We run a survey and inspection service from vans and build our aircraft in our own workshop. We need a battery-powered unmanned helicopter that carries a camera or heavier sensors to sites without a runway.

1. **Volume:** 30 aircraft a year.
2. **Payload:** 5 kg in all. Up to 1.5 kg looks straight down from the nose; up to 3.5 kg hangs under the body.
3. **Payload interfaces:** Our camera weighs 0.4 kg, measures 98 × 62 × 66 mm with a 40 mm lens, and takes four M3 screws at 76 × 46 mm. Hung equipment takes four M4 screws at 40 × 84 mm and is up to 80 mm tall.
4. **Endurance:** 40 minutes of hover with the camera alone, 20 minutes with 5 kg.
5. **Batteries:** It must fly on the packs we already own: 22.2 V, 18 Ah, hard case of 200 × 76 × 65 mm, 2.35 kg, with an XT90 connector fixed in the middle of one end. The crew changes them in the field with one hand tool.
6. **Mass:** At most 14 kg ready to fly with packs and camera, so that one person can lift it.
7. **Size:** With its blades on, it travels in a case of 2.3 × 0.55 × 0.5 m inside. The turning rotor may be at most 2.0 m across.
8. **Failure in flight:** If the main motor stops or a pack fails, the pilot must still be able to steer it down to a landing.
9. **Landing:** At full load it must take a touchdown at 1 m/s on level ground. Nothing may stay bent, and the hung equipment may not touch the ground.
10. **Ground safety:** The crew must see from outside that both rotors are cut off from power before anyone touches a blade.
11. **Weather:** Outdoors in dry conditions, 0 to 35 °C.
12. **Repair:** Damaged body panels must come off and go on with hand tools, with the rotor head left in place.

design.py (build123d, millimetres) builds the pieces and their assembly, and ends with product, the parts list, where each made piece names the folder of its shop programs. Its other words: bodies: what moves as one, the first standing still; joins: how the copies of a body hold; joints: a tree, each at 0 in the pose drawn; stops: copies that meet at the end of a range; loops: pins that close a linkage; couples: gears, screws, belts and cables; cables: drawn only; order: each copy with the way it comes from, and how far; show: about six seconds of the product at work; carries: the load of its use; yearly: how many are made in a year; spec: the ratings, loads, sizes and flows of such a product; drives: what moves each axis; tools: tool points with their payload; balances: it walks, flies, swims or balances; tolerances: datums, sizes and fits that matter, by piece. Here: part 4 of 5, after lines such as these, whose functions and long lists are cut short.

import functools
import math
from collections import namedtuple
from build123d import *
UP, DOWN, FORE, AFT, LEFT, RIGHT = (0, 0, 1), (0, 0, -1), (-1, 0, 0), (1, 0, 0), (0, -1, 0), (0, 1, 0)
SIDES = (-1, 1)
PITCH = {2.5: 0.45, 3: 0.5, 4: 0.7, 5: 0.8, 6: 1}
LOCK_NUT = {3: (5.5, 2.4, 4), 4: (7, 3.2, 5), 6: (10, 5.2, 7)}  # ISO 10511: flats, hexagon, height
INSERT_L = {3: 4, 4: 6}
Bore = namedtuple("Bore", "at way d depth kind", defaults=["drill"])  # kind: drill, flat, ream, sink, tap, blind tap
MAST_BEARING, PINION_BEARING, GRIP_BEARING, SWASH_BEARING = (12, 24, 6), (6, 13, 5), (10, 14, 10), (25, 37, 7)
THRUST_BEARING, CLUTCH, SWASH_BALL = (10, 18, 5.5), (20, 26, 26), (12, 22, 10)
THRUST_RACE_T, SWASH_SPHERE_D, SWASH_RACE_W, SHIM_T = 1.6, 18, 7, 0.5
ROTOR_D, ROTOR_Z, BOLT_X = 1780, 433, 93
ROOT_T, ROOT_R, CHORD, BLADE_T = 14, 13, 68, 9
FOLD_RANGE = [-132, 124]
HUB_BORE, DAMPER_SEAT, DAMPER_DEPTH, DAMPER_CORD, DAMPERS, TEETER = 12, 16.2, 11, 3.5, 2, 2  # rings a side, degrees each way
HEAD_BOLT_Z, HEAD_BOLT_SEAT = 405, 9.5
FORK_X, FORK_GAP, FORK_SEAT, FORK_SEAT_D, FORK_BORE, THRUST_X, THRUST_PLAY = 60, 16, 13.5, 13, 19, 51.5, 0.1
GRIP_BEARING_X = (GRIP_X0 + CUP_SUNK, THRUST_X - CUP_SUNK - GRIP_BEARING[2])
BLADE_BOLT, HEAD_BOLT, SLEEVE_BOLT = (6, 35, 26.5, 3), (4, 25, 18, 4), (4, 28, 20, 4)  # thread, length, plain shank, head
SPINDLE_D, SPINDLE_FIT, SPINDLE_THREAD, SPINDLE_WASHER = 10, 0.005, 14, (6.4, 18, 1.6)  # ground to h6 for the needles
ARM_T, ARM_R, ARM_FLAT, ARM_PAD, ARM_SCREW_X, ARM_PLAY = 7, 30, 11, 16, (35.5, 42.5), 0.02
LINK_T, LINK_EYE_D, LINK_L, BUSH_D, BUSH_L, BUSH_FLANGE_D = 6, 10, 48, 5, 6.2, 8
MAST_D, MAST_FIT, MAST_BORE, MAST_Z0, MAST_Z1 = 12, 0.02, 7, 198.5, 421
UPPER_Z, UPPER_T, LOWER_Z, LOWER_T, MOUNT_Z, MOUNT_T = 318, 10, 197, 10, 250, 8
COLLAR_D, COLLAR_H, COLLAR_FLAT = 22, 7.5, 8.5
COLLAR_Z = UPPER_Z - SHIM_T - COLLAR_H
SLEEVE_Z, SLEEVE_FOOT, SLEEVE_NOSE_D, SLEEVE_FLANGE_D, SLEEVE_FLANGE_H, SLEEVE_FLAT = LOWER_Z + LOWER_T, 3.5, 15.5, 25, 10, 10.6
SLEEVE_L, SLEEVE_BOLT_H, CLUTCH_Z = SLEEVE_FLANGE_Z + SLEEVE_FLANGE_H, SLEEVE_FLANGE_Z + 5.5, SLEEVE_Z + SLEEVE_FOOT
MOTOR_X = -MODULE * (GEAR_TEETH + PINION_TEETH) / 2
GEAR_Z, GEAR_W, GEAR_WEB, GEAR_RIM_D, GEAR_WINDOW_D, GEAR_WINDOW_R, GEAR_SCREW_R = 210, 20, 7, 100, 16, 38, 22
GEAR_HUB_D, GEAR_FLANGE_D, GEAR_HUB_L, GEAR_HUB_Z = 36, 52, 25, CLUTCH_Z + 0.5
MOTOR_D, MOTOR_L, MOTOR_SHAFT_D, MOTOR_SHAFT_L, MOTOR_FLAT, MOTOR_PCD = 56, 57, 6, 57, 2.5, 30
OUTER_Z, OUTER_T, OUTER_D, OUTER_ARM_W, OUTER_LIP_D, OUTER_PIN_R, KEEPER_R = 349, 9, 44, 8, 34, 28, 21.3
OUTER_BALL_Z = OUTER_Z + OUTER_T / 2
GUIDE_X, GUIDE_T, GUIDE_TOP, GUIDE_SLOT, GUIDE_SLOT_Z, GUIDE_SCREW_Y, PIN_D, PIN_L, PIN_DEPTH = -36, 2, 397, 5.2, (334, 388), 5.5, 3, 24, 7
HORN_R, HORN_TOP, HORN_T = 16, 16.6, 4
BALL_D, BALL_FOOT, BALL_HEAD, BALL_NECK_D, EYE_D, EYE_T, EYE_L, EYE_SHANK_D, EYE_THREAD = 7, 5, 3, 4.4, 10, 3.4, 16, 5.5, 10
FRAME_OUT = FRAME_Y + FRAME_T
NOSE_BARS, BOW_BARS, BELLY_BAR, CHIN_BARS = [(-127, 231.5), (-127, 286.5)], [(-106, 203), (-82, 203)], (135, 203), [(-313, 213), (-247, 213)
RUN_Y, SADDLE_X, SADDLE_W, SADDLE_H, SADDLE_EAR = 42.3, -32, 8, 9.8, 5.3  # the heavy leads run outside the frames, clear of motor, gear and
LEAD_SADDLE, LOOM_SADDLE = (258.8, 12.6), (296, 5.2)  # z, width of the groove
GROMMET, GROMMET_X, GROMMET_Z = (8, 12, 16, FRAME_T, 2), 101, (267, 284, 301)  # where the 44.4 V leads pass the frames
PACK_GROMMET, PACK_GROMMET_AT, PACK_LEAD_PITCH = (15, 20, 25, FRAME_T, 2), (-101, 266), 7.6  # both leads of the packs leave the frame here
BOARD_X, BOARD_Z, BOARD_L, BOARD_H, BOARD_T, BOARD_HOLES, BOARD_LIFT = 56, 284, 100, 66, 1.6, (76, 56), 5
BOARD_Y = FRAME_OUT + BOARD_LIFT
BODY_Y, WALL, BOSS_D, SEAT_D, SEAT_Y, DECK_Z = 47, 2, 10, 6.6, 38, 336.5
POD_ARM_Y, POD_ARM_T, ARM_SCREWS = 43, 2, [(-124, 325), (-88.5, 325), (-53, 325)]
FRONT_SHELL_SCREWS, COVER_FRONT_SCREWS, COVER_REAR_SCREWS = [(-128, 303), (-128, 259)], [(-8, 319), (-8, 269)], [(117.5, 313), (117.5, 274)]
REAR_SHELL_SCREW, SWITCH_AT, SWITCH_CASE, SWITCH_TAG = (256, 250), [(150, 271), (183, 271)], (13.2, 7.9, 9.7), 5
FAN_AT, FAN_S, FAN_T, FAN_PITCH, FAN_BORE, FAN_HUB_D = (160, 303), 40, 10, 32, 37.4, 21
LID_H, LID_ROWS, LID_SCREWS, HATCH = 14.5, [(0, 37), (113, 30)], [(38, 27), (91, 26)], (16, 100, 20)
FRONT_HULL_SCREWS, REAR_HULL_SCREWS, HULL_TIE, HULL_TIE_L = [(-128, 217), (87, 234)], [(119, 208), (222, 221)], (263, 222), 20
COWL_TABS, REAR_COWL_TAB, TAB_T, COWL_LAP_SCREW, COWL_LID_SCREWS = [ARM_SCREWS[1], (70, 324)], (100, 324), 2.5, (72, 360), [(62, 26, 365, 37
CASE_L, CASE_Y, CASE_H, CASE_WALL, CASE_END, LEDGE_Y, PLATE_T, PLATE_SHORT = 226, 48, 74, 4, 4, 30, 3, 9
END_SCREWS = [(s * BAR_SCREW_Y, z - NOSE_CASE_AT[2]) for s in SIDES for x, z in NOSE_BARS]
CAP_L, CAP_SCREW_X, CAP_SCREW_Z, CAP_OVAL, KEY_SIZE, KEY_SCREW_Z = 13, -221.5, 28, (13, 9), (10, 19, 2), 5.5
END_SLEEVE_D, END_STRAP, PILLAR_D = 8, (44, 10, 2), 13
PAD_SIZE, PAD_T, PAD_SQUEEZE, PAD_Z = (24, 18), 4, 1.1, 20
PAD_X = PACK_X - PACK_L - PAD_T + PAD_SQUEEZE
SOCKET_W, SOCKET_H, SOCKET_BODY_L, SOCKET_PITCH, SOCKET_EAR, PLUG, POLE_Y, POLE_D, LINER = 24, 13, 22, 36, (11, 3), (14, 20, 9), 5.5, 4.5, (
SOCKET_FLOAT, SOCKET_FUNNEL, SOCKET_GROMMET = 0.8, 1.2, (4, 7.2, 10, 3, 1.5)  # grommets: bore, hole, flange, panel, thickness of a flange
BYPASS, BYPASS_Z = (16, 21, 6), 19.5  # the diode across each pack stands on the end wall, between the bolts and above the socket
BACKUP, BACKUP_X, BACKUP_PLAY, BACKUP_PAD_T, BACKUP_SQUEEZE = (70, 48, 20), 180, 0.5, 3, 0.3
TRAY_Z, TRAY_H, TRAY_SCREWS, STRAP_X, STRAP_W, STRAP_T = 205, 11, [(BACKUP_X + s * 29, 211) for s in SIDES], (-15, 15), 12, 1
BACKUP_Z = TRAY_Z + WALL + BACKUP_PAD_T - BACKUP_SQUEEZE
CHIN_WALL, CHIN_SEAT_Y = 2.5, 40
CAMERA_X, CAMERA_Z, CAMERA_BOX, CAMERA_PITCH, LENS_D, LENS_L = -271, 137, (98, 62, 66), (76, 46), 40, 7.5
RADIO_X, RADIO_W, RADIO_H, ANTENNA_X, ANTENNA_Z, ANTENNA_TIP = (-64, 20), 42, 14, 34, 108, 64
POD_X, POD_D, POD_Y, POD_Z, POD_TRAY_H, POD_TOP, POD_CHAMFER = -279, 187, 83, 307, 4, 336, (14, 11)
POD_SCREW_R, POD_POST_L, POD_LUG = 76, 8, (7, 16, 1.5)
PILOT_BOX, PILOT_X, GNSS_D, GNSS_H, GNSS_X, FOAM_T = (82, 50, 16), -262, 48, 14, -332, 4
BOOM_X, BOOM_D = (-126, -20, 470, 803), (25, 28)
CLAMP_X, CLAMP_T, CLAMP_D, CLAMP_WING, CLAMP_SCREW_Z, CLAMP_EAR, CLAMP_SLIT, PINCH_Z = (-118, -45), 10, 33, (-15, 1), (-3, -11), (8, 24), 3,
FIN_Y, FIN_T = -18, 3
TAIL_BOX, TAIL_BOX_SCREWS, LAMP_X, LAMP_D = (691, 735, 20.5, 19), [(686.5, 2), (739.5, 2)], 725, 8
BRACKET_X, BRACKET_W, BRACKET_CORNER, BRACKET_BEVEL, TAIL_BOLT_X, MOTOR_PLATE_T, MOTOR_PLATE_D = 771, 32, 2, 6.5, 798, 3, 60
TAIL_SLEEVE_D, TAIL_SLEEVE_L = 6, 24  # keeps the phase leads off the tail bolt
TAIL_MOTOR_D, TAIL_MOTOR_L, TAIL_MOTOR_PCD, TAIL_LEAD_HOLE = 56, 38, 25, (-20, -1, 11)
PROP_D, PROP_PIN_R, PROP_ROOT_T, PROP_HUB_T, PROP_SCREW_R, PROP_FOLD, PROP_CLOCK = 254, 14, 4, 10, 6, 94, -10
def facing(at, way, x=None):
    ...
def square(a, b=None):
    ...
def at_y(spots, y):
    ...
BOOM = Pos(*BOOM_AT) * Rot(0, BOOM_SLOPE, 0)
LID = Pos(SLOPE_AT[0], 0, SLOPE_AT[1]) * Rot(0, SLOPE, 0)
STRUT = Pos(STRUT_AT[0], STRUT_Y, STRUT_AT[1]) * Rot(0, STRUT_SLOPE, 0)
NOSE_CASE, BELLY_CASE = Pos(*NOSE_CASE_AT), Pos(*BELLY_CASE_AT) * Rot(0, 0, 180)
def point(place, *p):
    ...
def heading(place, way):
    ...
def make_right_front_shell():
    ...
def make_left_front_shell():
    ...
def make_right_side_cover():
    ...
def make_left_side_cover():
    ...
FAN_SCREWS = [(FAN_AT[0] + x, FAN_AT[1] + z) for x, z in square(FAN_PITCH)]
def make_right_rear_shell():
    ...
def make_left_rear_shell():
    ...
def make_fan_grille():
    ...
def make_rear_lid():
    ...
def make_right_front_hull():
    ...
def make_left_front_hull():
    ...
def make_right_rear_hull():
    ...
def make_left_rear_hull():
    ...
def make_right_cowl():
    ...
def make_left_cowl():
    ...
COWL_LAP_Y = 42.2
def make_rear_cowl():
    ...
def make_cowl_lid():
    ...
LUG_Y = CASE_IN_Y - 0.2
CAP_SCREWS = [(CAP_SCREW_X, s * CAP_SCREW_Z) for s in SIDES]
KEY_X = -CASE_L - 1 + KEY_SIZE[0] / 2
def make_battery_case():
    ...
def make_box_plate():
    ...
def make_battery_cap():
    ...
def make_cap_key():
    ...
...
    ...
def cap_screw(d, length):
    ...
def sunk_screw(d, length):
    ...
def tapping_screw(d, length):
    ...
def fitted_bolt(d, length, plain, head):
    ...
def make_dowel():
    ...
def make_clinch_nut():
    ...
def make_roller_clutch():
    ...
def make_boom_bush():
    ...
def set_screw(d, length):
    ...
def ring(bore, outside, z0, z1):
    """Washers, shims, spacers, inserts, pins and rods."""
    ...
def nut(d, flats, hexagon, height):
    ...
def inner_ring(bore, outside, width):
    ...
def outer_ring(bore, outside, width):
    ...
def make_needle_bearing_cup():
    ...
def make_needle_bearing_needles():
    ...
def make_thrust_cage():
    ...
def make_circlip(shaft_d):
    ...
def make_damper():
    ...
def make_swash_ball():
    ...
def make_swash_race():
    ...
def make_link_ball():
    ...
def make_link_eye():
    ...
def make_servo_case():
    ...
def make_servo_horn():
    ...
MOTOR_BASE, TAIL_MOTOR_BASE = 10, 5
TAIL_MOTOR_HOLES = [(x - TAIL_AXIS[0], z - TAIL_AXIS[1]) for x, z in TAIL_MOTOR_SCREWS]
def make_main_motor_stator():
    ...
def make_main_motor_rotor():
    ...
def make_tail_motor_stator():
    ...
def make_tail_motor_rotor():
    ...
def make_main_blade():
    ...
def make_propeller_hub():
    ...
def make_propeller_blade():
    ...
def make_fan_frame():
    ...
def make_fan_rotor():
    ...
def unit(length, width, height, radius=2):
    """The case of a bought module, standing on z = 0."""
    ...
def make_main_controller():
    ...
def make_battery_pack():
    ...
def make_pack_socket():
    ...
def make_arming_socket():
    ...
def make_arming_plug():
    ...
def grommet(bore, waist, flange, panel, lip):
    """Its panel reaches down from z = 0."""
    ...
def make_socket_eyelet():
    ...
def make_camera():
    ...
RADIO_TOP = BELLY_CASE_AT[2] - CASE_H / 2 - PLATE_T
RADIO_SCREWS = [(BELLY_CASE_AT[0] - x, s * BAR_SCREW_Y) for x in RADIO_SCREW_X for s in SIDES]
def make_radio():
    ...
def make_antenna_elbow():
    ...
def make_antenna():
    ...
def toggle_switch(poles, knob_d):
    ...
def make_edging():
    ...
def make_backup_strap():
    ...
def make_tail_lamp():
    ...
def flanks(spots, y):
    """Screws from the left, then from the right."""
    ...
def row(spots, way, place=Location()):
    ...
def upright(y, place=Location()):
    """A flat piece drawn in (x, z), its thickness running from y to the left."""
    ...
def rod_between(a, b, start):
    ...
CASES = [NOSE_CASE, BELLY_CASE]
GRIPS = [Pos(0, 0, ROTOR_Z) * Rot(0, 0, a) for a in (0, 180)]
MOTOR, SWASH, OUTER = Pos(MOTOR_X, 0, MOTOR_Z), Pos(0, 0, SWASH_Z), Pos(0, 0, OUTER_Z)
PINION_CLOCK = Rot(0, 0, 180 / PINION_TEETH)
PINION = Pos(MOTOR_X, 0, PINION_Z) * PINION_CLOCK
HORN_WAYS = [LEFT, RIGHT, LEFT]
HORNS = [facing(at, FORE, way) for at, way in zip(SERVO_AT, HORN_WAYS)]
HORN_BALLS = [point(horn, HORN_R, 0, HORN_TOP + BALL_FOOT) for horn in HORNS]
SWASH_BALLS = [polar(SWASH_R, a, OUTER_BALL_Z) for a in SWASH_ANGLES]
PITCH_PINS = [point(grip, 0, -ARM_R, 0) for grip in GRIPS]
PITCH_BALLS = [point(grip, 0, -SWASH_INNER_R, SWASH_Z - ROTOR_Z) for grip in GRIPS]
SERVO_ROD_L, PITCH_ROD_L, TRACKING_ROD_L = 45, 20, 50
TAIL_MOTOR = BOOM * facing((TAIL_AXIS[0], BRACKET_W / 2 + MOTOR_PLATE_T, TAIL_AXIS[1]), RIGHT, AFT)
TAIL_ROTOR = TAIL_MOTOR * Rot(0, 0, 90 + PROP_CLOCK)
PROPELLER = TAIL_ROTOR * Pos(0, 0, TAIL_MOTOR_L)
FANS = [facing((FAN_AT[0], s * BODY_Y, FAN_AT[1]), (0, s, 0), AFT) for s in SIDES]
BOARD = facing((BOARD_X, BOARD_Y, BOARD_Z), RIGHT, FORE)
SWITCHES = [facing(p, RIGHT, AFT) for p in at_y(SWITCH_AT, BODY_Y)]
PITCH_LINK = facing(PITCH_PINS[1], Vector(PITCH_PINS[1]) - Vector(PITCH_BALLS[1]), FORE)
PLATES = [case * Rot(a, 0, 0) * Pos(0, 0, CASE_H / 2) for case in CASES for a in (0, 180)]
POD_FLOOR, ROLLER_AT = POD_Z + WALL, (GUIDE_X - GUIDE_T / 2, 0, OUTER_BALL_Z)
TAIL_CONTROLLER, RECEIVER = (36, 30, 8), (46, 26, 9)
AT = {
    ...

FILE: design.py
    "End strap": [case * facing((-CASE_END, 0, z), FORE, RIGHT) for case in CASES for _, z in END_SCREWS[:2]],
    "Nose sleeve": row([(PILLAR_L, y, z) for y, z in END_SCREWS], FORE, NOSE_CASE),
    "Fairing sleeve": row([(0, y, z) for y, z in END_SCREWS], FORE, BELLY_CASE),
    "Nose bolt": row([(-CASE_END - END_STRAP[2], y, z) for y, z in END_SCREWS], FORE, NOSE_CASE),
    "Nose screw": flanks(NOSE_PINS, CASE_Y + 2),
    "Fairing insert": row(FAIRING_BOLTS, AFT),
    "Fairing screw": row([(-CASE_END - END_STRAP[2], y, z) for y, z in END_SCREWS], FORE, BELLY_CASE),
    "Radio screw": row([(x, y, RADIO_TOP + PLATE_T) for x, y in RADIO_SCREWS], UP),
    "Pack pad": [case * facing((PAD_X, 0, s * PAD_Z), AFT, RIGHT) for case in CASES for s in SIDES],
    "Cap insert": [case * p for case in CASES for p in flanks(CAP_SCREWS, LUG_Y)],
    "Cap screw": [case * p for case in CASES for p in flanks(CAP_SCREWS, CASE_Y - 2)],
    "Cap key": [case * facing((KEY_X, s * LUG_Y, 0), (0, s, 0), AFT) for case in CASES for s in SIDES],
    "Key screw": [case * p for case in CASES for p in flanks([(KEY_X, s * KEY_SCREW_Z) for s in SIDES], LUG_Y + KEY_SIZE[2])],
    "Chin screw": flanks(CHIN_BARS, CHIN_SEAT_Y),
    "Camera screw": row([(x, y, CHIN_Z + 2) for x, y in CAMERA_SCREWS], DOWN),
    "Pod post": row([(x, y, POD_Z - POD_POST_L) for x, y in POD_POSTS], UP),
    "Post screw": row([(x, y, POD_FLOOR) for x, y in POD_POSTS], UP),
    "Pod insert": row([(x, y, POD_SEAM + 1) for x, y in POD_SCREWS], UP),
    "Pod screw": row([(x, y, POD_TOP) for x, y in POD_SCREWS], UP),
    "Pod arm": [upright(-POD_ARM_Y), upright(POD_ARM_Y + POD_ARM_T)],
    "Pod arm screw": flanks(ARM_SCREWS, POD_ARM_Y + POD_ARM_T),
    "Board spacer": flanks(BOARD_SCREWS, FRAME_OUT),
    "Board screw": [*row(at_y(BOARD_SCREWS, -BOARD_Y - 2), LEFT), *row(at_y(BOARD_SCREWS, BOARD_Y + BOARD_T), RIGHT)],
    "Lead saddle": [facing((SADDLE_X, s * FRAME_OUT, LEAD_SADDLE[0]), (0, s, 0), (-s, 0, 0)) for s in SIDES],
    "Saddle screw": flanks(SADDLE_SCREWS[:1], FRAME_OUT + TAB_T) + row(at_y(SADDLE_SCREWS[1:], FRAME_OUT + TAB_T), RIGHT),
    "Switch nut": SWITCHES,
    "Tab screw": flanks([COWL_TABS[1], REAR_COWL_TAB], FRAME_OUT + TAB_T),
    "Lap screw": flanks([COWL_LAP_SCREW], COWL_LAP_Y + 2.5),
    "Cowl screw": row([(x, s * y, head) for x, y, foot, head in COWL_LID_SCREWS[:1] for s in SIDES], UP),
    "Lid screw": [*row([(x, s * y, head) for x, y, foot, head in COWL_LID_SCREWS[1:] for s in SIDES], UP), *row([(x, s * y, 3) for x, y in LID_SCREWS for s in SIDES], UP, LID)],
    "Shell screw": flanks(FRONT_SHELL_SCREWS + [REAR_SHELL_SCREW] + FRONT_HULL_SCREWS + REAR_HULL_SCREWS[:1], SEAT_Y),
    "Hull screw": flanks(REAR_HULL_SCREWS[1:], SEAT_Y) + flanks([HULL_TIE], HULL_TIE_L / 2 + 3),
    "Cover insert": flanks(COVER_FRONT_SCREWS, BODY_Y),
    "Cover front screw": flanks(COVER_FRONT_SCREWS, BODY_Y + WALL),
    "Cover rear screw": flanks(COVER_REAR_SCREWS, BODY_Y + WALL),
    "Fan screw": flanks(FAN_SCREWS, BODY_Y + FAN_T + WALL),
}


def placed(name, shape):
    return [place * shape for place in (AT[name] if isinstance(name, str) else name)]


if __name__ == "__main__":
    assembly = Compound(children=[
        *placed("Side frame", make_side_frame()),  # Side frame
        *placed("Frame nut", make_clinch_nut()),  # Frame nut
        *placed("Lead grommet", grommet(*GROMMET)),  # Lead grommet
        *placed("Pack grommet", grommet(*PACK_GROMMET)),  # Pack grommet
        *placed("Edging", make_edging()),  # Edging
        Location() * make_lead_guide(),  # Lead guide-1
        *placed("Lead guide screw", tapping_screw(2.9, 9.5)),  # Lead guide screw
        UPPER * make_upper_block(),  # Upper block-1
        LOWER * make_lower_block(),  # Lower block-1
        MOUNT * make_motor_mount(),  # Motor mount-1
        BULKHEAD * make_bulkhead(),  # Bulkhead-1
        *placed("Servo plate", make_servo_plate()),  # Servo plate
        *placed("Cross bar", make_cross_bar()),  # Cross bar
        *placed("Frame post", make_frame_post()),  # Frame post
        *placed("Boom clamp", make_boom_clamp()),  # Boom clamp
        *placed("Frame screw", button_screw(3, 8)),  # Frame screw
        *placed("Frame dowel", make_dowel()),  # Frame dowel
        *placed("Bar screw", button_screw(4, 10)),  # Bar screw
        *placed("Pinch screw", cap_screw(3, 16)),  # Pinch screw
        CLAMPS[0] * facing((0, 0, CLAMP_WING[0] - 3), DOWN) * button_screw(3, 8),  # Boom pin screw-1
        MOTOR * make_main_motor_stator(),  # Main motor stator-1
        MOTOR * PINION_CLOCK * make_main_motor_rotor(),  # Main motor rotor-1
        *placed("Motor screw", cap_screw(4, 14)),  # Motor screw
        PINION * make_pinion(),  # Pinion-1
        PINION * facing((-MOTOR_FLAT - 4, 0, PINION_HOLES[0].at[2]), FORE) * set_screw(4, 4),  # Pinion set screw-1
        LOWER * Pos(MOTOR_X, 0, LOWER_T - PINION_BEARING[2]) * inner_ring(*PINION_BEARING),  # Pinion bearing inner-1
        LOWER * Pos(MOTOR_X, 0, LOWER_T - PINION_BEARING[2]) * outer_ring(*PINION_BEARING),  # Pinion bearing outer-1
        Pos(0, 0, MAST_Z0) * make_mast(),  # Mast-1
        *placed("Mast bearing", inner_ring(*MAST_BEARING)),  # Mast bearing inner
        *placed("Mast bearing", outer_ring(*MAST_BEARING)),  # Mast bearing outer
        Pos(0, 0, MAST_Z0 + MAST_GROOVE[0] + 0.1) * make_circlip(MAST_D),  # Mast circlip-1
        Pos(0, 0, COLLAR_Z) * make_mast_collar(),  # Mast collar-1
        Pos(0, 0, UPPER_Z - SHIM_T) * ring(MAST_D, 18, 0, SHIM_T),  # Mast shim-1
        facing((0, -COLLAR_FLAT, COLLAR_Z + COLLAR_H / 2), LEFT) * cap_screw(3, 20),  # Collar screw-1
        Pos(0, 0, SLEEVE_Z) * make_clutch_sleeve(),  # Clutch sleeve-1
        facing((0, SLEEVE_FLAT, SLEEVE_Z + SLEEVE_BOLT_H), RIGHT) * fitted_bolt(*SLEEVE_BOLT),  # Sleeve bolt-1
        facing((0, -SLEEVE_FLAT, SLEEVE_Z + SLEEVE_BOLT_H), LEFT, AFT) * nut(4, *LOCK_NUT[4]),  # Sleeve nut-1
        Pos(0, 0, CLUTCH_Z) * make_roller_clutch(),  # Roller clutch-1
        Pos(0, 0, SLEEVE_Z + SLEEVE_GROOVE[0] + 0.1) * make_circlip(CLUTCH[0]),  # Clutch circlip-1
        Pos(0, 0, GEAR_HUB_Z) * make_gear_hub(),  # Gear hub-1
        Pos(0, 0, GEAR_Z) * make_main_gear(),  # Main gear-1
        *placed("Gear screw", button_screw(3, 12)),  # Gear screw
        *placed("Servo", make_servo_case()),  # Servo case
        *placed(HORNS, make_servo_horn()),  # Servo horn
        *placed("Servo screw", button_screw(3, 8)),  # Servo screw
        *placed("Link ball", make_link_ball()),  # Link ball
        *placed("Link eye", make_link_eye()),  # Link eye
        *placed("Ball screw", button_screw(3, 12)),  # Ball screw
        *placed("Servo rod", ring(0, 3, -SERVO_ROD_L, 0)),  # Servo rod
        *placed("Rod nut", nut(3, 5.5, 1.5, 1.5)),  # Rod nut
        SWASH * make_swash_ball(),  # Swash ball-1
        SWASH * make_swash_race(),  # Swash race-1
        SWASH * make_swash_inner_ring(),  # Swash inner ring-1
        OUTER * inner_ring(*SWASH_BEARING),  # Swash bearing inner-1
        OUTER * outer_ring(*SWASH_BEARING),  # Swash bearing outer-1
        OUTER * Pos(0, 0, -CIRCLIP[SWASH_BEARING[0]][1]) * make_circlip(SWASH_BEARING[0]),  # Swash circlip-1
        OUTER * make_swash_outer_ring(),  # Swash outer ring-1
        *placed("Keeper washer", ring(3.2, 7, 0, SHIM_T)),  # Keeper washer
        *placed("Keeper screw", button_screw(3, 6)),  # Keeper screw
        facing((PIN_DEPTH - OUTER_PIN_R - 1, 0, OUTER_BALL_Z), FORE) * ring(0, PIN_D, 0, PIN_L),  # Guide pin-1
        facing(ROLLER_AT, AFT) * make_guide_roller(),  # Guide roller-1
        facing((GUIDE_X - GUIDE_T, 0, 0), AFT, RIGHT) * make_swash_guide(),  # Swash guide-1
        *placed("Guide screw", button_screw(3, 8)),  # Guide screw
        Pos(0, 0, ROTOR_Z) * make_hub(),  # Hub-1
        facing((-HEAD_BOLT_SEAT, 0, HEAD_BOLT_Z), FORE) * fitted_bolt(*HEAD_BOLT),  # Head bolt-1
        facing((HEAD_BOLT_SEAT, 0, HEAD_BOLT_Z), AFT) * nut(4, *LOCK_NUT[4]),  # Head nut-1
        facing((0, 0, ROTOR_Z), AFT) * make_spindle(),  # Spindle-1
        *placed("Damper", make_damper()),  # Damper
        *placed("Damper spacer", make_damper_spacer()),  # Damper spacer
        *placed(GRIPS, make_grip()),  # Grip
        *placed("Grip bearing", make_needle_bearing_needles()),  # Grip bearing inner
        *placed("Grip bearing", make_needle_bearing_cup()),  # Grip bearing outer
        *placed("Thrust housing race", ring(THRUST_BEARING[0] + 0.2, THRUST_BEARING[1], 0, THRUST_RACE_T)),  # Thrust housing race
        *placed("Thrust cage", make_thrust_cage()),  # Thrust cage
        *placed("Thrust shaft race", ring(THRUST_BEARING[0], THRUST_BEARING[1] - 0.2, 0, THRUST_RACE_T)),  # Thrust shaft race
        *placed("Spindle washer", ring(*SPINDLE_WASHER[:2], 0, SPINDLE_WASHER[2])),  # Spindle washer
        *placed("Spindle screw", button_screw(6, 12)),  # Spindle screw
        *placed(GRIPS, make_pitch_arm()),  # Pitch arm
        *placed("Arm screw", button_screw(3, 8)),  # Arm screw
        PITCH_LINK * make_pitch_link(),  # Pitch link-1
        rod_between(PITCH_PINS[1], PITCH_BALLS[1], LINK_L - 8) * ring(0, 3, -PITCH_ROD_L, 0),  # Pitch rod-1
        rod_between(PITCH_PINS[0], PITCH_BALLS[0], (math.dist(PITCH_PINS[0], PITCH_BALLS[0]) - TRACKING_ROD_L) / 2) * ring(0, 3, -TRACKING_ROD_L, 0),  # Tracking rod-1
        GRIPS[1] * facing((BUSH_L / 2, -ARM_R, 0), FORE) * make_link_bush(),  # Link bush-1
        GRIPS[1] * facing((-BUSH_L / 2, -ARM_R, 0), FORE) * ring(3.2, 7, 0, SHIM_T),  # Link washer-1
        *placed("Link screw", button_screw(3, 16)),  # Link screw
        *placed("Main blade", make_main_blade()),  # Main blade
        *placed("Blade washer", ring(6.2, 22, 0, (FORK_GAP - ROOT_T) / 2)),  # Blade washer
        *placed("Blade bolt", fitted_bolt(*BLADE_BOLT)),  # Blade bolt
        *placed("Blade nut", nut(6, *LOCK_NUT[6])),  # Blade nut
        BOOM * make_boom(),  # Boom-1
        BOOM * facing((BOOM_X[0], 0, 0), FORE) * make_boom_bush(),  # Boom bush-1
        BOOM * make_tail_clamp(),  # Tail clamp-1
        BOOM * make_tail_clamp_cap(),  # Tail clamp cap-1
        upright(FIN_Y, BOOM) * make_fin(),  # Fin-1
        *placed("Fin bolt", button_screw(3, 35)),  # Fin bolt
        *placed("Fin nut", nut(3, *LOCK_NUT[3])),  # Fin nut
        *placed("Fin screw", button_screw(2.5, 5)),  # Fin screw
        BOOM * make_tail_box(),  # Tail box-1
        BOOM * facing((sum(TAIL_BOX[:2]) / 2, FIN_OUT - TAIL_BOX[3] + WALL, 2), RIGHT, AFT) * unit(*TAIL_CONTROLLER),  # Tail controller-1
        BOOM * facing((LAMP_X, LAMP_Y, -TAIL_BOX[2]), DOWN) * make_tail_lamp(),  # Tail lamp-1
        STRUT * make_strut_socket(),  # Strut socket-1
        STRUT * facing((2, 0, 0), AFT) * make_strut(),  # Strut-1
        Location() * make_tail_foot(),  # Tail foot-1
        BOOM * make_tail_bracket(),  # Tail bracket-1
        upright(BRACKET_W / 2 + MOTOR_PLATE_T, BOOM) * make_motor_plate(),  # Motor plate-1
        *placed("Bracket screw", button_screw(2.5, 6)),  # Bracket screw
        BOOM * make_tail_housing(),  # Tail housing-1
        BOOM * facing((TAIL_BOLT_X, HOUSING_Y, 0), LEFT) * button_screw(4, 45),  # Tail bolt-1
        BOOM * facing((TAIL_BOLT_X, -TAIL_SLEEVE_L / 2, 0), RIGHT) * ring(4.1, TAIL_SLEEVE_D, 0, TAIL_SLEEVE_L),  # Tail sleeve-1
        BOOM * facing((TAIL_BOLT_X, BRACKET_W / 2 + MOTOR_PLATE_T, 0), RIGHT) * nut(4, *LOCK_NUT[4]),  # Tail nut-1
        TAIL_MOTOR * make_tail_motor_stator(),  # Tail motor stator-1
        TAIL_ROTOR * make_tail_motor_rotor(),  # Tail motor rotor-1
        *placed("Tail motor screw", button_screw(3, 8)),  # Tail motor screw
        PROPELLER * make_propeller_hub(),  # Propeller hub-1
        *placed("Propeller blade", make_propeller_blade()),  # Propeller blade
        *placed("Propeller screw", cap_screw(3, 14)),  # Propeller screw
        Location() * make_bow(),  # Bow-1
        *placed("Bow screw", button_screw(4, 16)),  # Bow screw
        *placed("Main foot", make_main_foot()),  # Main foot
        *placed("Foot bolt", button_screw(4, 20)),  # Foot bolt
        *placed("Foot nut", nut(4, *LOCK_NUT[4])),  # Foot nut
        *placed(CASES, make_battery_case()),  # Battery case
        *placed("Box plate", make_box_plate()),  # Box plate
        *placed("Plate screw", sunk_screw(3, 12)),  # Plate screw
        *placed("Hanger screw", sunk_screw(4, 16)),  # Hanger screw
        *placed("Liner", unit(*LINER)),  # Liner
        *placed("Pack socket", make_pack_socket()),  # Pack socket
        *placed("Socket grommet", grommet(*SOCKET_GROMMET)),  # Socket grommet
        *placed("Socket eyelet", make_socket_eyelet()),  # Socket eyelet
        *placed("Socket screw", tapping_screw(2.9, 13)),  # Socket screw
        *placed("Bypass diode", unit(*BYPASS, 1)),  # Bypass diode
        *placed("Payload insert", ring(4, 5, -INSERT_L[4], 0)),  # Payload insert
        *placed("End strap", make_end_strap()),  # End strap
        *placed(CASES, make_battery_pack()),  # Battery pack
        *placed(CASES, make_battery_cap()),  # Battery cap
        *placed("Pack pad", make_pack_pad()),  # Pack pad
        *placed("Cap insert", ring(3, 4, -INSERT_L[3], 0)),  # Cap insert
        *placed("Cap screw", button_screw(3, 6)),  # Cap screw
        *placed("Cap key", make_cap_key()),  # Cap key
        *placed("Key screw", tapping_screw(2.2, 6.5)),  # Key screw
        Location() * make_nose_collar(),  # Nose collar-1
        ARMING * Pos(0, 0, SOCKET_EAR[1]) * make_arming_socket(),  # Arming socket-1
        ARMING * Pos(0, 0, SOCKET_EAR[1]) * make_arming_plug(),  # Arming plug-1
        *placed("Arming screw", tapping_screw(2.9, 9.5)),  # Arming screw
        *placed("Nose sleeve", ring(4.3, END_SLEEVE_D, 0, PILLAR_L + CASE_END)),  # Nose sleeve
        *placed("Nose bolt", button_screw(4, 45)),  # Nose bolt
        *placed("Nose screw", tapping_screw(2.9, 9.5)),  # Nose screw

        Location() * make_belly_fairing(),  # Belly fairing-1
        *placed("Fairing insert", ring(4, 5, -INSERT_L[4], 0)),  # Fairing insert
        *placed("Fairing sleeve", ring(4.3, END_SLEEVE_D, 0, CASE_END)),  # Fairing sleeve
        *placed("Fairing screw", button_screw(4, 12)),  # Fairing screw
        Location() * make_radio(),  # Radio-1
        *placed("Radio screw", button_screw(4, 8)),  # Radio screw
        Pos(ANTENNA_X, 0, ANTENNA_Z) * make_antenna_elbow(),  # Antenna elbow-1
        Pos(ANTENNA_X, 0, ANTENNA_Z) * make_antenna(),  # Antenna whip-1
        Location() * make_chin_box(),  # Chin box-1
        *placed("Chin screw", button_screw(4, 16)),  # Chin screw
        Pos(CAMERA_X, 0, CAMERA_Z) * make_camera(),  # Camera-1
        *placed("Camera screw", button_screw(3, 10)),  # Camera screw
        Location() * make_pod_tray(),  # Pod tray-1
        Location() * make_pod_lid(),  # Pod lid-1
        *placed("Pod post", ring(3.2, 6, 0, POD_POST_L)),  # Pod post
        *placed("Post screw", tapping_screw(2.9, 22)),  # Post screw
        *placed("Pod insert", ring(3, 4, -INSERT_L[3], 0)),  # Pod insert
        *placed("Pod screw", button_screw(3, 30)),  # Pod screw
        *placed("Pod arm", make_pod_arm()),  # Pod arm
        *placed("Pod arm screw", button_screw(3, 20)),  # Pod arm screw
        Pos(PILOT_X, 0, POD_FLOOR) * make_autopilot_pad(),  # Autopilot pad-1
        Pos(PILOT_X, 0, POD_FLOOR + FOAM_T) * unit(*PILOT_BOX, 5),  # Autopilot-1
        Pos(GNSS_X, 0, POD_FLOOR) * ring(0, GNSS_D, 0, GNSS_H),  # Satellite receiver-1
        BOARD * make_power_board(),  # Power board-1
        facing((BOARD_X, -BOARD_Y, BOARD_Z), LEFT, AFT) * make_main_controller(),  # Main controller-1
        *placed("Board spacer", ring(3.2, 6, 0, BOARD_LIFT)),  # Board spacer
        *placed("Board screw", button_screw(3, 12)),  # Board screw
        *placed("Lead saddle", make_lead_saddle()),  # Lead saddle
        facing((SADDLE_X, FRAME_OUT, LOOM_SADDLE[0]), RIGHT, FORE) * make_loom_saddle(),  # Loom saddle-1
        *placed("Saddle screw", button_screw(3, 6)),  # Saddle screw
        LID * facing((58, 0, LID_H - WALL), DOWN, AFT) * unit(*RECEIVER),  # Receiver-1
        Location() * make_backup_tray(),  # Backup tray-1
        *placed("Tray insert", ring(3, 4, -INSERT_L[3], 0)),  # Tray insert
        *placed("Tray screw", button_screw(3, 6)),  # Tray screw
        Pos(BACKUP_X, 0, TRAY_Z + WALL) * make_backup_pad(),  # Backup pad-1
        Pos(BACKUP_X, 0, BACKUP_Z) * unit(*BACKUP),  # Backup battery-1
        *placed("Backup strap", make_backup_strap()),  # Backup strap
        SWITCHES[0] * toggle_switch(2, 5),  # Arming switch-1
        SWITCHES[1] * toggle_switch(1, 3),  # Backup switch-1
        *placed("Switch nut", nut(6, 8, 1.6, 1.6)),  # Switch nut
        Location() * make_left_cowl(),  # Left cowl-1
        Location() * make_right_cowl(),  # Right cowl-1
        Location() * make_rear_cowl(),  # Rear cowl-1
        Location() * make_cowl_lid(),  # Cowl lid-1
        *placed("Tab screw", button_screw(3, 6)),  # Tab screw
        *placed("Lap screw", tapping_screw(2.9, 9.5)),  # Lap screw
        *placed("Cowl screw", tapping_screw(2.9, 16)),  # Cowl screw
        *placed("Lid screw", tapping_screw(2.9, 13)),  # Lid screw
        Location() * make_left_front_shell(),  # Left front shell-1
        Location() * make_right_front_shell(),  # Right front shell-1
        Location() * make_left_rear_shell(),  # Left rear shell-1
        Location() * make_right_rear_shell(),  # Right rear shell-1
        LID * make_rear_lid(),  # Rear lid-1
        Location() * make_left_side_cover(),  # Left side cover-1
        Location() * make_right_side_cover(),  # Right side cover-1
        Location() * make_left_front_hull(),  # Left front hull-1
        Location() * make_right_front_hull(),  # Right front hull-1
        Location() * make_left_rear_hull(),  # Left rear hull-1
        Location() * make_right_rear_hull(),  # Right rear hull-1
        facing((HULL_TIE[0], -HULL_TIE_L / 2, HULL_TIE[1]), RIGHT) * ring(3, 6, 0, HULL_TIE_L),  # Hull tie-1
        *placed("Shell screw", button_screw(3, 8)),  # Shell screw
        *placed("Hull screw", button_screw(3, 12)),  # Hull screw
        *placed("Cover insert", ring(3, 4, -INSERT_L[3], 0)),  # Cover insert
        *placed("Cover front screw", button_screw(3, 6)),  # Cover front screw
        *placed("Cover rear screw", button_screw(3, 22)),  # Cover rear screw
        *placed(FANS, make_fan_frame()),  # Fan frame
        *placed(FANS, make_fan_rotor()),  # Fan rotor
        *placed(FANS, make_fan_grille()),  # Fan grille
        *placed("Fan screw", tapping_screw(2.9, 19)),  # Fan screw
    ])


# ---------------------------------------------------------------- the product

PRINTED, CARBON, BRIGHT, ANODISED, SCREW = "#242424 plastic", "#3c3c3c paint", "aluminium", "#1c1c1c anodised", "blackened steel"
AL, HARD_AL = "aluminium 6061-T6", "aluminium 7075-T6"


def n(name, *numbers):
    """Copies of a piece: those numbered, or all."""
    return [f"{name}-{k}" for k in numbers or range(1, len(AT.get(name, [0])) + 1)]


def tapped(holes):
    return [{"male": False, "d": b.d, "pitch": PITCH[b.d], "from": b.at, "to": tuple(Vector(b.at) + Vector(b.way) * b.depth)} for b in holes if "tap" in b.kind]


def made(material, finish, holes=(), **more):
    return {"material": material, "finish": finish, **({"threads": tapped(holes)} if tapped(holes) else {}), **more}


def bought(name, finish, material, grams, holes=(), **more):
    return {"bought": name, "grams": grams, **made(material, finish, holes, **more)}


def taps(spots, way, d, depth):
    return [Bore(p, way, d, depth, "tap") for p in spots]


MADE = {
    **{name: made("PA12", PRINTED) for name in [
        *[f"{side} {shell}" for side in ("Left", "Right") for shell in ("cowl", "front shell", "rear shell", "side cover", "front hull", "rear hull")],
        "Rear cowl", "Cowl lid", "Rear lid", "Fan grille", "Battery case", "Battery cap", "Nose collar", "Belly fairing", "Chin box", "Pod tray", "Pod lid",
        "Main foot", "Tail clamp", "Tail clamp cap", "Backup tray", "Strut socket", "Tail foot", "Tail housing", "Lead saddle", "Loom saddle", "Lead guide"]},
    "Side frame": made(HARD_AL, ANODISED), "Fin": made(HARD_AL, CARBON, FIN_TAPS), "Pod arm": made(HARD_AL, CARBON), "Swash guide": made(HARD_AL, ANODISED),
    "Bow": made(HARD_AL, CARBON), "Box plate": made("phenolic laminate", "#3c3c3c plastic"), "Cap key": made(HARD_AL, CARBON), "Motor plate": made(HARD_AL, ANODISED),
    "Strut": made(AL, CARBON), "Pack pad": made("foam", "black foam"), "Autopilot pad": made("foam", "black foam"),
    "Upper block": made(AL, BRIGHT, UPPER_HOLES), "Lower block": made(AL, BRIGHT, LOWER_HOLES), "Motor mount": made(AL, BRIGHT, MOUNT_HOLES),
    "Servo plate": made(AL, BRIGHT, SERVO_PLATE_HOLES), "Cross bar": made(AL, BRIGHT, BAR_HOLES), "Frame post": made(AL, BRIGHT, POST_HOLES),
    "Boom clamp": made(AL, BRIGHT, CLAMP_HOLES), "Tail bracket": made(AL, BRIGHT, BRACKET_HOLES),
    "Mast": made("alloy steel 42CrMo4", "ground steel"), "Spindle": made("case-hardening steel 16MnCr5", "ground steel", SPINDLE_HOLES), "Clutch sleeve": made("bearing steel 100Cr6", "ground steel"),
    "Pinion": made("case-hardening steel 16MnCr5", SCREW, PINION_HOLES), "Main gear": made("acetal (POM)", "white plastic"), "Gear hub": made(HARD_AL, BRIGHT, GEAR_HUB_HOLES),
    "Mast collar": made(HARD_AL, BRIGHT, COLLAR_HOLES), "Swash inner ring": made(HARD_AL, BRIGHT, INNER_HOLES), "Swash outer ring": made(HARD_AL, BRIGHT, OUTER_HOLES),
    "Hub": made(HARD_AL, BRIGHT, HUB_HOLES), "Grip": made(HARD_AL, BRIGHT, GRIP_HOLES), "Pitch arm": made(HARD_AL, BRIGHT, ARM_HOLES), "Pitch link": made(HARD_AL, BRIGHT, LINK_HOLES),
    "Damper spacer": made("acetal (POM)", "white plastic"), "Link bush": made("phosphor bronze", "bronze"), "Guide roller": made("acetal (POM)", "white plastic"), "Power board": made("FR4", "green plastic"),
    "Backup pad": made("foam", "black foam"), "End strap": made(HARD_AL, ANODISED), "Bulkhead": made(AL, BRIGHT, BULKHEAD_HOLES), "Tail box": made(AL, ANODISED),
}
# Every screw in a metal thread that has no lock nut is set with medium thread locker.
FASTENERS = {
    "ISO7380 M2.5x5": ["Fin screw"], "ISO7380 M2.5x6": ["Bracket screw"], "ISO7380 M3x6": ["Keeper screw", "Cap screw", "Tab screw", "Saddle screw", "Cover front screw", "Tray screw"],
    "ISO7380 M3x8": ["Frame screw", "Boom pin screw", "Servo screw", "Guide screw", "Arm screw", "Tail motor screw", "Shell screw"], "ISO7380 M3x10": ["Camera screw"],
    "ISO7380 M3x12": ["Gear screw", "Ball screw", "Board screw", "Hull screw"], "ISO7380 M3x16": ["Link screw"], "ISO7380 M3x20": ["Pod arm screw"], "ISO7380 M3x22": ["Cover rear screw"], "ISO7380 M3x30": ["Pod screw"],
    "ISO7380 M3x35": ["Fin bolt"], "ISO7380 M4x8": ["Radio screw"], "ISO7380 M4x10": ["Bar screw"], "ISO7380 M4x12": ["Fairing screw"], "ISO7380 M4x16": ["Bow screw", "Chin screw"],
    "ISO7380 M4x20": ["Foot bolt"], "ISO7380 M4x45": ["Nose bolt", "Tail bolt"], "ISO7380 M6x12": ["Spindle screw"],
    "ISO4762 M3x14": ["Propeller screw"], "ISO4762 M3x16": ["Pinch screw"], "ISO4762 M3x20": ["Collar screw"], "ISO4762 M4x14": ["Motor screw"],
    "ISO10642 M4x16": ["Hanger screw"], "ISO4026 M4x4": ["Pinion set screw"],
    "TAPPING 2.2x6.5": ["Key screw"], "TAPPING 2.9x9.5": ["Arming screw", "Nose screw", "Lap screw", "Lead guide screw"], "TAPPING 2.9x13": ["Socket screw", "Lid screw"], "TAPPING 2.9x16": ["Cowl screw"],
    "TAPPING 2.9x19": ["Fan screw"], "TAPPING 2.9x22": ["Post screw"],
}
STANDARD = {
    "ISO10511 M3": ["Fin nut"], "ISO10511 M4": ["Sleeve nut", "Head nut", "Tail nut", "Foot nut"], "ISO7040 M6": ["Blade nut"], "ISO2338 3x24": ["Guide pin"], "ISO2338 3x8": ["Frame dowel"],
    "CLINCH M3": ["Frame nut"], "ISO4035 M3": ["Rod nut"], "ISO7089 M3": ["Keeper washer", "Link washer"],
    "INSERT M3x4": ["Cap insert", "Pod insert", "Cover insert", "Tray insert"], "INSERT M4x6": ["Fairing insert", "Payload insert"], "ROD M3x45": ["Servo rod"], "ROD M3x20": ["Pitch rod"], "ROD M3x50": ["Tracking rod"], "ORING 10x3.5": ["Damper"],
    **{f"BEARING {size}": [f"{name} bearing inner", f"{name} bearing outer"] for name, size in (("Mast", 6901), ("Pinion", 686), ("Swash", 6805))},
}
MAIN_MOTOR, TAIL_DRIVE = "brushless outrunner motor 4525 with fan, 330 KV, 44.4 V, 2600 W, pilot 16, long shaft 6", "brushless outrunner motor 5020, 380 KV, 44.4 V, 600 W"
SERVO, BALL_LINK, SPHERICAL = "hobby servo standard, brushless, metal gears and horn, 120 deg, 7.4 V, 3.2 N m", "ball link M3, nylon eye with steel ball 7", "spherical plain bearing GE12C, 12 x 22 x 10"
NEEDLE_BEARING = "drawn cup needle bearing HK1010, 10 x 14 x 10"
THRUST, FOLDING_PROP, FAN, ANTENNA = "thrust ball bearing F10-18M, 10 x 18 x 5.5", "folding carbon pusher propeller 10 x 5 with hub", "axial fan with brushless motor, 40 square, 5 V 0.9 W", "antenna 868 MHz with SMA elbow"
UNITS = {
    "Main motor stator": bought(MAIN_MOTOR, "copper", "copper on silicon steel", 300, taps([(x, y, 0) for x, y in MOTOR_SCREWS], UP, 4, MOTOR_BASE)),
    "Main motor rotor": bought(MAIN_MOTOR, ANODISED, "steel", 210),
    "Tail motor stator": bought(TAIL_DRIVE, ANODISED, "copper on silicon steel", 170, taps([(x, y, 0) for x, y in TAIL_MOTOR_HOLES], UP, 3, TAIL_MOTOR_BASE)),
    "Tail motor rotor": bought(TAIL_DRIVE, ANODISED, "steel", 100, taps([(0, s * PROP_SCREW_R, TAIL_MOTOR_L) for s in SIDES], DOWN, 3, 4.9)),
    "Servo case": bought(SERVO, ANODISED, "aluminium", 68), "Servo horn": bought(SERVO, "red anodised aluminium", "aluminium", 4, taps([(HORN_R, 0, HORN_TOP)], DOWN, 3, HORN_T)),
    "Link ball": bought(BALL_LINK, "chrome", "bearing steel", 1.1), "Link eye": bought(BALL_LINK, "black plastic", "PA6", 0.5, taps([(EYE_L, 0, 0)], FORE, 3, EYE_THREAD - 1)),
    "Swash ball": bought(SPHERICAL, "chrome", "bearing steel", 9), "Swash race": bought(SPHERICAL, "bright steel", "steel lined with PTFE", 7),
    **{name: bought(THRUST, "ground steel", "bearing steel", 1.9) for name in ("Thrust housing race", "Thrust cage", "Thrust shaft race")},
    "Grip bearing outer": bought(NEEDLE_BEARING, "bright steel", "case-hardened sheet steel", 2.25), "Grip bearing inner": bought(NEEDLE_BEARING, "bright steel", "bearing steel 100Cr6 needles in a steel cage", 1.84),
    "Spindle washer": bought("large or penny washer ISO7093 M6, 18 x 1.6, zinc steel", "zinc steel", "mild steel", 2.79),
    "Roller clutch": bought("drawn cup roller clutch with bearings HFL2026, 20 x 26 x 26, 28.5 N m", "bright steel", "bearing steel", 29),
    "Mast circlip": bought("shaft circlip DIN 471 12 x 1, groove 11.5 x 1.1", SCREW, "spring steel", 0.5, flexible=True),
    "Clutch circlip": bought("shaft circlip DIN 471 20 x 1.2, groove 19 x 1.3", SCREW, "spring steel", 1.3, flexible=True), "Swash circlip": bought("shaft circlip DIN 471 25 x 1.2, groove 23.9 x 1.3", SCREW, "spring steel", 1.9, flexible=True),
    "Mast shim": bought("shim ring 12 x 18 x 0.5, steel, DIN 988", "bright steel", "steel", 0.6),
    "Blade washer": bought("nylon washer 6.2 x 22 x 1", "white plastic", "PA6", 0.4), "Tail sleeve": bought("nylon sleeve 4.1 x 6 x 24", "white plastic", "PA6", 0.4),
    **{name: bought(f"{kind} bolt M{d} x {length}, 12.9, plain shank {plain}", "zinc steel", "steel", grams, threads=[{"male": True, "d": d, "pitch": PITCH[d], "from": (0, 0, -plain), "to": (0, 0, -length)}])
       for name, kind, (d, length, plain, _), grams in (("Blade bolt", "low-head rotor blade", BLADE_BOLT, 9), ("Head bolt", "fitted", HEAD_BOLT, 3.3), ("Sleeve bolt", "fitted", SLEEVE_BOLT, 3.6))},
    "Lead grommet": bought("rubber grommet for a 12 mm hole, 12 x 8, 2 mm panel", "black rubber", "rubber", 0.95), "Edging": bought("self-adhesive nylon edging for a 2 mm panel, 30 long", "black plastic", "PA6", 0.3),
    "Pack grommet": bought("rubber grommet for a 20 mm hole, 20 x 15, 2 mm panel", "black rubber", "rubber", 1.9),
    "Backup strap": bought("hook-and-loop battery strap, 12 wide, 200 long", "black cloth", "polyamide webbing", 2, flexible=True),
    "Boom bush": bought("rubber cable bush for a 22 bore", "black rubber", "rubber", 1),
    "Main blade": bought("carbon main rotor blade 800 mm, root 14, bolt M6", CARBON, "carbon fibre", 270),
    "Boom": bought("bladder-moulded carbon tail boom 929 long, 25 swelling to 30.6 and back to 28, wall 1.5, with slot 36 x 12 and holes 4.1 and 3.1, to drawing", CARBON, "carbon fibre", 180),
    "Propeller hub": bought(FOLDING_PROP, ANODISED, "aluminium", 14), "Propeller blade": bought(FOLDING_PROP, "#242424 paint", "carbon fibre", 6),
    "Fan frame": bought(FAN, "black plastic", "PBT-GF30", 10), "Fan rotor": bought(FAN, "black plastic", "PBT-GF30", 7),
    "Battery pack": bought("lithium polymer battery pack 6S 22.2 V 18 Ah in a hard case, with 80 A fuse, protection board, thermistor and XT90 socket", "#2a3f66 plastic", "lithium polymer", 2350),
    "Backup battery": bought("lithium polymer battery 2S 7.4 V 2.6 Ah in a hard case, with protection board, thermistor, charger and electronic switch and change-over for 20 A", "#2a3f66 plastic", "lithium polymer", 135),
    "Liner": bought("self-adhesive polyester film 14 x 48 x 0.15", "black plastic", "PET", 0.14),
    **{name: bought("panel plug XT90 with funnel, 90 A", "yellow plastic", "PA6", 14) for name in ("Pack socket", "Arming socket")},
    "Arming plug": bought("shorting plug XT90-S with grip, anti-spark, 90 A", "red plastic", "PA6", 16),
    "Bypass diode": bought("Schottky diode 60 A 45 V, TO-247, in an insulating sleeve with two leads", "black plastic", "copper in epoxy", 7),
    "Socket grommet": bought("rubber mounting grommet 4 x 7.2 x 10 for a 3 mm panel", "black rubber", "rubber", 0.4), "Socket eyelet": bought("flanged brass eyelet 3.1 x 4 x 6", "brass", "brass", 0.4),
    "Nose sleeve": bought("aluminium spacer tube 4.3 x 8, 35 long", BRIGHT, "aluminium", 3.4), "Fairing sleeve": bought("aluminium spacer tube 4.3 x 8, 4 long", BRIGHT, "aluminium", 0.4),
    "Main controller": bought("brushless motor controller 44.4 V 130 A with governor, current limit, low-voltage motor cut-off and adjustable 7.4 V servo supply of 12 A, 30 A peak", ANODISED, "aluminium", 200),
    "Tail controller": bought("brushless motor controller 22.2 to 44.4 V, 40 A with heat plate", "black plastic", "FR4", 28), "Tail lamp": bought("LED strobe lamp with smoked lens, 5 V 0.5 W", "#4a4a4a plastic", "PC", 2),
    "Autopilot": bought("autopilot with gyros, accelerometers and barometer, 5 V 2 W", "black plastic", "ABS", 60),
    "Satellite receiver": bought("GNSS receiver with compass, 5 V 0.5 W", "black plastic", "ABS", 35), "Receiver": bought("radio control receiver 2.4 GHz, 5 V 0.5 W", "black plastic", "ABS", 15),
    "Radio": bought("telemetry radio 868 MHz, 5 V 4 W", ANODISED, "aluminium", 65, taps([(x, y, RADIO_TOP) for x, y in RADIO_SCREWS], DOWN, 4, 7),
                    threads=tapped(taps([(x, y, RADIO_TOP) for x, y in RADIO_SCREWS], DOWN, 4, 7)) + [{"male": True, "d": 6.35, "pitch": 0.7, "from": (RADIO_X[1], 0, ANTENNA_Z), "to": (RADIO_X[1] + 5, 0, ANTENNA_Z)}]),
    "Antenna elbow": bought(ANTENNA, "gold", "brass", 4, threads=[{"male": False, "d": 6.35, "pitch": 0.7, "from": (RADIO_X[1] - ANTENNA_X, 0, 0), "to": (RADIO_X[1] - ANTENNA_X + 5.2, 0, 0)}]),
    "Antenna whip": bought(ANTENNA, "black rubber", "TPE", 3),
    "Camera": bought("mapping camera with lens, 5 V 3 W", "black paint", "aluminium", 400, taps([(x, y, 0) for x, y in square(*CAMERA_PITCH)], UP, 3, 8)),
    **{name: bought(f"toggle switch M6, on-off, {kind}, 5 A 28 V", "chrome", "brass", 5, threads=[{"male": True, "d": 6, "pitch": 0.75, "from": (0, 0, -WALL), "to": (0, 0, 9 - WALL)}])
       for name, kind in (("Arming switch", "DPST, with a lever that locks until it is pulled"), ("Backup switch", "SPST"))},
    "Switch nut": bought("panel nut M6 x 0.75", "chrome", "brass", 0.4, threads=[{"male": False, "d": 6, "pitch": 0.75, "from": (0, 0, 0), "to": (0, 0, 1.6)}]),
    "Plate screw": bought("countersunk thread-forming screw for plastics 3 x 12", SCREW, "steel", 0.7, threads=[{"male": True, "d": 3, "pitch": -1.3, "from": (0, 0, -2), "to": (0, 0, -12)}]),
    "Pod post": bought("aluminium round spacer M3 x 8, plain, outside 6", BRIGHT, "aluminium", 0.4), "Board spacer": bought("aluminium round spacer M3 x 5, plain, outside 6", BRIGHT, "aluminium", 0.3),
    "Hull tie": bought("aluminium round spacer M3 x 20, threaded, outside 6", BRIGHT, "aluminium", 1.2, taps([(0, 0, 0)], UP, 3, HULL_TIE_L)),
}

SERVOS, BLADES = ("rear", "right", "left"), ("rear", "front")
# The blades teeter on the dampers and cone by bending. Both pitch arms end on the teeter axis, and only one pitch link is hinged, so the swashplate turns to follow and no link is bent.
BODIES = {
    "frame": n("Side frame"),
    "rotor": [f"{name}-1" for name in ("Mast", "Mast circlip", "Mast collar", "Mast shim", "Collar screw", "Clutch sleeve", "Sleeve bolt", "Sleeve nut", "Roller clutch", "Clutch circlip", "Gear hub", "Main gear", "Hub", "Head bolt", "Head nut")]
    + n("Mast bearing inner", 1, 2) + n("Gear screw") + n("Damper"),
    "spindle": n("Grip bearing inner", 1, 2, 3, 4) + [c for name in ("Spindle", "Damper spacer", "Thrust shaft race", "Spindle washer", "Spindle screw") for c in n(name)],
    "motor": ["Main motor rotor-1", "Pinion-1", "Pinion set screw-1", "Pinion bearing inner-1"],
    "swash ball": ["Swash ball-1"], "guide roller": ["Guide roller-1"],
    "turning swashplate": ["Swash race-1", "Swash inner ring-1", "Swash bearing inner-1", "Swash circlip-1", *n("Link ball", 7, 8), *n("Ball screw", 7, 8)],
    "fixed swashplate": ["Swash outer ring-1", "Swash bearing outer-1", "Guide pin-1", *n("Keeper washer"), *n("Keeper screw"), *n("Link ball", 4, 5, 6), *n("Ball screw", 4, 5, 6)],
    **{f"{side} horn": [f"Servo horn-{k}", f"Link ball-{k}", f"Ball screw-{k}"] for k, side in enumerate(SERVOS, 1)},
    **{f"{side} servo link": [f"Servo rod-{k}", *n("Link eye", k, k + 3), *n("Rod nut", k, k + 3)] for k, side in enumerate(SERVOS, 1)},
    **{f"{side} grip": [f"{name}-{k}" for name in ("Grip", "Thrust housing race", "Thrust cage", "Pitch arm", "Link screw", "Blade bolt", "Blade nut")] + pivot
       + [c for name in ("Grip bearing outer", "Arm screw", "Blade washer") for c in n(name, 2 * k - 1, 2 * k)] for k, side, pivot in zip((1, 2), BLADES, (["Link ball-9"], ["Link bush-1", "Link washer-1"]))},
    "rear pitch link": ["Tracking rod-1", *n("Link eye", 7, 9), *n("Rod nut", 7, 9)], "front pitch link": ["Pitch link-1", "Pitch rod-1", "Link eye-8", *n("Rod nut", 8, 10)],
    **{f"{side} blade": [f"Main blade-{k}"] for k, side in enumerate(BLADES, 1)},
    "tail rotor": ["Tail motor rotor-1", "Propeller hub-1", *n("Propeller screw")],
    "lower tail blade": ["Propeller blade-1"], "upper tail blade": ["Propeller blade-2"], "left fan": ["Fan rotor-1"], "right fan": ["Fan rotor-2"],
}


def joint(name, kind, on, moves, at, axis, **more):
    return {"name": name, "type": kind, "on": on, "moves": moves, "at": tuple(at), "axis": axis, **more}


JOINTS = [
    joint("main rotor", "hinge", "frame", "rotor", (0, 0, UPPER_Z), DOWN, after={"teeter": 0}),  # under a level swashplate the dampers keep the spindle centred
    joint("main motor", "hinge", "frame", "motor", MOTOR.position, DOWN),
    joint("collective", "slide", "rotor", "swash ball", SWASH.position, UP, range=[-11, 11]),
    joint("cyclic", "ball", "swash ball", "turning swashplate", SWASH.position, UP, range=[-10, 10]),
    joint("swash bearing", "hinge", "turning swashplate", "fixed swashplate", (0, 0, OUTER_BALL_Z), UP),
    joint("guide roller", "slide", "fixed swashplate", "guide roller", ROLLER_AT, AFT, range=[-3, 3]),  # it also rolls on its pin
    # 12 degrees of collective with 8 of cyclic ask 12.7 mm of a servo; 60 degrees of horn give 13.1.
    # A horn passes 53 degrees only with the other two raised: the autopilot's mixer keeps the swashplate within its 10 degrees of tilt
    *[joint(f"{side} servo", "hinge", "frame", f"{side} horn", horn.position, (way[1], 0, 0), range=[-45, 60]) for side, horn, way in zip(SERVOS, HORNS, HORN_WAYS)],
    *[joint(f"{side} servo link", "ball", f"{side} horn", f"{side} servo link", ball, UP) for side, ball in zip(SERVOS, HORN_BALLS)],
    joint("teeter", "hinge", "rotor", "spindle", (0, 0, ROTOR_Z), RIGHT, range=[-TEETER, TEETER], holds_by=["Damper-2", "Spindle-1"]),  # all four dampers give, and centre it again
    *[joint(f"{side} blade pitch", "hinge", "spindle", f"{side} grip", point(grip, GRIP_BEARING_X[1], 0, 0), heading(grip, FORE), range=[-20, 20]) for side, grip in zip(BLADES, GRIPS)],
    joint("rear pitch link", "ball", "rear grip", "rear pitch link", PITCH_PINS[0], UP), joint("front pitch link", "hinge", "front grip", "front pitch link", PITCH_PINS[1], AFT),
    *[joint(f"{side} blade fold", "hinge", f"{side} grip", f"{side} blade", place.position, UP, range=FOLD_RANGE, holds_by=[f"Blade washer-{2 * k}", f"Main blade-{k}"])
      for k, (side, place) in enumerate(zip(BLADES, AT["Main blade"]), 1)],
    joint("tail rotor", "hinge", "frame", "tail rotor", TAIL_MOTOR.position, LEFT),
    *[joint(f"{side} tail blade", "hinge", "tail rotor", f"{side} tail blade", place.position, axis, range=[0, 2 * PROP_FOLD], holds_by="load")
      for side, place, axis in zip(("lower", "upper"), AT["Propeller blade"], (LEFT, RIGHT))],
    *[joint(f"{side} fan", "hinge", "frame", f"{side} fan", fan.position, heading(fan, UP)) for side, fan in zip(("left", "right"), FANS)],  # both blow inward
]
LOOPS = [
    *[{"type": "ball", "between": [f"{side} servo link", "fixed swashplate"], "at": ball, "axis": UP} for side, ball in zip(SERVOS, SWASH_BALLS)],
    *[{"type": "ball", "between": [f"{side} pitch link", "turning swashplate"], "at": ball, "axis": UP} for side, ball in zip(BLADES, PITCH_BALLS)],
    {"type": "slot", "between": ["frame", "guide roller"], "at": ROLLER_AT, "axis": AFT, "along": UP},
]


def pairs(these, those, how):
    return [[a, b, how] for a, b in zip(these, those)]


JOINS = [
    *pairs(n("Mast bearing outer", 1, 2) + ["Pinion bearing outer-1"], ["Lower block-1", "Upper block-1", "Lower block-1"], "press"),
    *pairs(n("Grip bearing outer", 1, 2, 3, 4), n("Grip", 1, 1, 2, 2), "press"),
    *pairs(["Roller clutch-1", "Swash race-1", "Swash bearing inner-1", "Swash bearing outer-1", "Guide pin-1"], ["Gear hub-1", *n("Swash inner ring", 1, 1), *n("Swash outer ring", 1, 1)], "press"),
    *pairs(n("Frame nut"), [frame for frame in n("Side frame") for _ in FRAME_NUTS], "press"), ["Boom bush-1", "Boom-1", "press"],
    *pairs(n("Frame dowel"), 2 * [*n("Lower block", 1, 1), *n("Motor mount", 1, 1), "Upper block-1"], "press"),
    # The knurled inserts are melted in, not pressed cold
    *pairs(n("Cap insert"), n("Battery cap", 1, 1, 1, 1, 2, 2, 2, 2), "press"), *pairs(n("Pod insert"), ["Pod tray-1"] * 6, "press"), *pairs(n("Fairing insert"), ["Belly fairing-1"] * 4, "press"),
    *pairs(n("Payload insert"), ["Battery case-2"] * 4, "press"), *pairs(n("Cover insert"), ["Left front shell-1"] * 2 + ["Right front shell-1"] * 2, "press"),
    *pairs(n("Tray insert"), ["Backup tray-1"] * 4, "press"),
    *pairs(n("Boom clamp") + ["Tail clamp-1", "Tail clamp cap-1"], ["Boom-1"] * 4, "clamp"),
    ["Pinion bearing inner-1", "Main motor rotor-1", "press"],  # a push fit, so that the motor lifts out; the tooth load makes the ring turn with the shaft
    ["Arming plug-1", "Arming socket-1", "press"],  # held by the grip of its sprung contacts, and pulled by hand
    *pairs(["Strut socket-1", "Tail foot-1", "Tail bracket-1"], ["Strut-1", "Strut-1", "Boom-1"], "glue"),
    *pairs(["Mast circlip-1", "Clutch circlip-1", "Swash circlip-1"], ["Mast-1", "Clutch sleeve-1", "Swash inner ring-1"], "snap"),
    ["Tail controller-1", "Tail box-1", "glue"],  # heat plate to the floor of the box, with thermal adhesive
    *pairs(n("Bypass diode"), n("Battery case", 1, 2), "glue"),  # with epoxy, which stands the diode's heat
    # Light modules, pads and liners stick on adhesive tape and peel off for service
    *pairs(["Tail lamp-1", "Receiver-1", "Backup pad-1", "Autopilot pad-1", "Autopilot-1", "Satellite receiver-1", *n("Pack pad")],
           ["Tail box-1", "Rear lid-1", "Backup tray-1", "Pod tray-1", "Autopilot pad-1", "Pod tray-1", *n("Battery cap", 1, 1, 2, 2)], "glue"),
    *pairs(n("Liner"), n("Battery case", 1, 1, 2, 2, 2, 2), "glue"), *pairs(n("Edging"), n("Side frame", 1, 2, 2), "glue"),
    *pairs(n("Backup strap"), n("Backup battery", 1, 1), "tie"),
]


def put(copies, way=None, travel=120, **more):
    return {"put": [copies] if isinstance(copies, str) else copies, **({"from": way, "travel": travel} if way else {}), **more}


def fit(name, *numbers, travel=60):
    """Screws, nuts and inserts, each along its own axis."""
    ways = {}
    for copy in n(name, *numbers):
        ways.setdefault(tuple(round(v, 4) for v in heading(AT[name][int(copy.rpartition("-")[2]) - 1], UP)), []).append(copy)
    return [put(copies, way, travel) for way, copies in ways.items()]


def half(name, side):
    """The numbers of the copies on the left (0) or right (1)."""
    count = len(AT[name]) // 2
    return range(side * count + 1, (side + 1) * count + 1)


def group(name, *steps):
    return {"group": name, "steps": list(steps)}


def bearing(name, k):
    return [f"{name} bearing outer-{k}", f"{name} bearing inner-{k}"]


def ball_link(k):
    return [f"Link eye-{k}", f"Link ball-{k}"]


def servo_steps(k):
    up = tuple(Vector(SWASH_BALLS[k - 1]) - Vector(HORN_BALLS[k - 1]))
    return [put([f"Servo case-{k}", f"Servo horn-{k}"], FORE), *fit("Servo screw", *range(4 * k - 3, 4 * k + 1)),
            group(f"servo link {k}", put(ball_link(k)), put(f"Servo rod-{k}", up), put(f"Rod nut-{k}", up), put(f"Rod nut-{k + 3}", up), put(ball_link(k + 3), up)),
            put(f"@servo link {k}", FORE), *fit("Ball screw", k)]


def grip_steps(k):
    out, back, side = (heading(GRIPS[k - 1], way) for way in (AFT, FORE, LEFT))
    return [put(f"Damper-{2 * k - 1}", out), put(f"Damper-{2 * k}", out), put(f"Damper spacer-{k}", out),
            group(f"grip {k}", put(f"Grip-{k}"), put(bearing("Grip", 2 * k - 1), back), put(bearing("Grip", 2 * k), out), put(f"Pitch arm-{k}", side), *fit("Arm screw", 2 * k - 1, 2 * k)),
            put(f"@grip {k}", out), put([f"Thrust housing race-{k}", f"Thrust cage-{k}", f"Thrust shaft race-{k}"], out), put(f"Spindle washer-{k}", out), put(f"Spindle screw-{k}", out)]


def pitch_link_steps():
    up, down = tuple(Vector(PITCH_PINS[0]) - Vector(PITCH_BALLS[0])), heading(PITCH_LINK, DOWN)
    return [group("driving link", put("Pitch link-1"), put("Pitch rod-1", down), put("Rod nut-10", down), put("Rod nut-8", down), put(ball_link(8), down), put("Link bush-1", FORE)),
            put("@driving link", RIGHT), put("Link washer-1", AFT), *fit("Link screw", 2), *fit("Ball screw", 8),
            group("tracking link", put(ball_link(7)), put("Tracking rod-1", up), put("Rod nut-7", up), put("Rod nut-9", up), put(ball_link(9), up)),
            put("@tracking link", LEFT), *fit("Link screw", 1), *fit("Ball screw", 7)]


def blade_steps(k):
    out = heading(GRIPS[k - 1], AFT)
    return [put(f"Main blade-{k}", out), put(n("Blade washer", 2 * k - 1, 2 * k), heading(GRIPS[k - 1], LEFT)), *fit("Blade bolt", k), *fit("Blade nut", k, travel=15)]


def case_steps(k):
    two = (2 * k - 1, 2 * k)
    return [put(f"Battery case-{k}"), group(f"socket {k}", put(f"Pack socket-{k}"), *fit("Socket grommet", *two), *fit("Socket eyelet", *two)),
            put(f"@socket {k}", heading(CASES[k - 1], FORE), 260), *fit("Socket screw", *two, travel=260), put(f"Bypass diode-{k}", heading(CASES[k - 1], AFT))]


def plate_steps(k):
    return [put(f"Box plate-{k}", heading(PLATES[k - 1], UP)), *fit("Plate screw", *range(4 * k - 3, 4 * k + 1))]
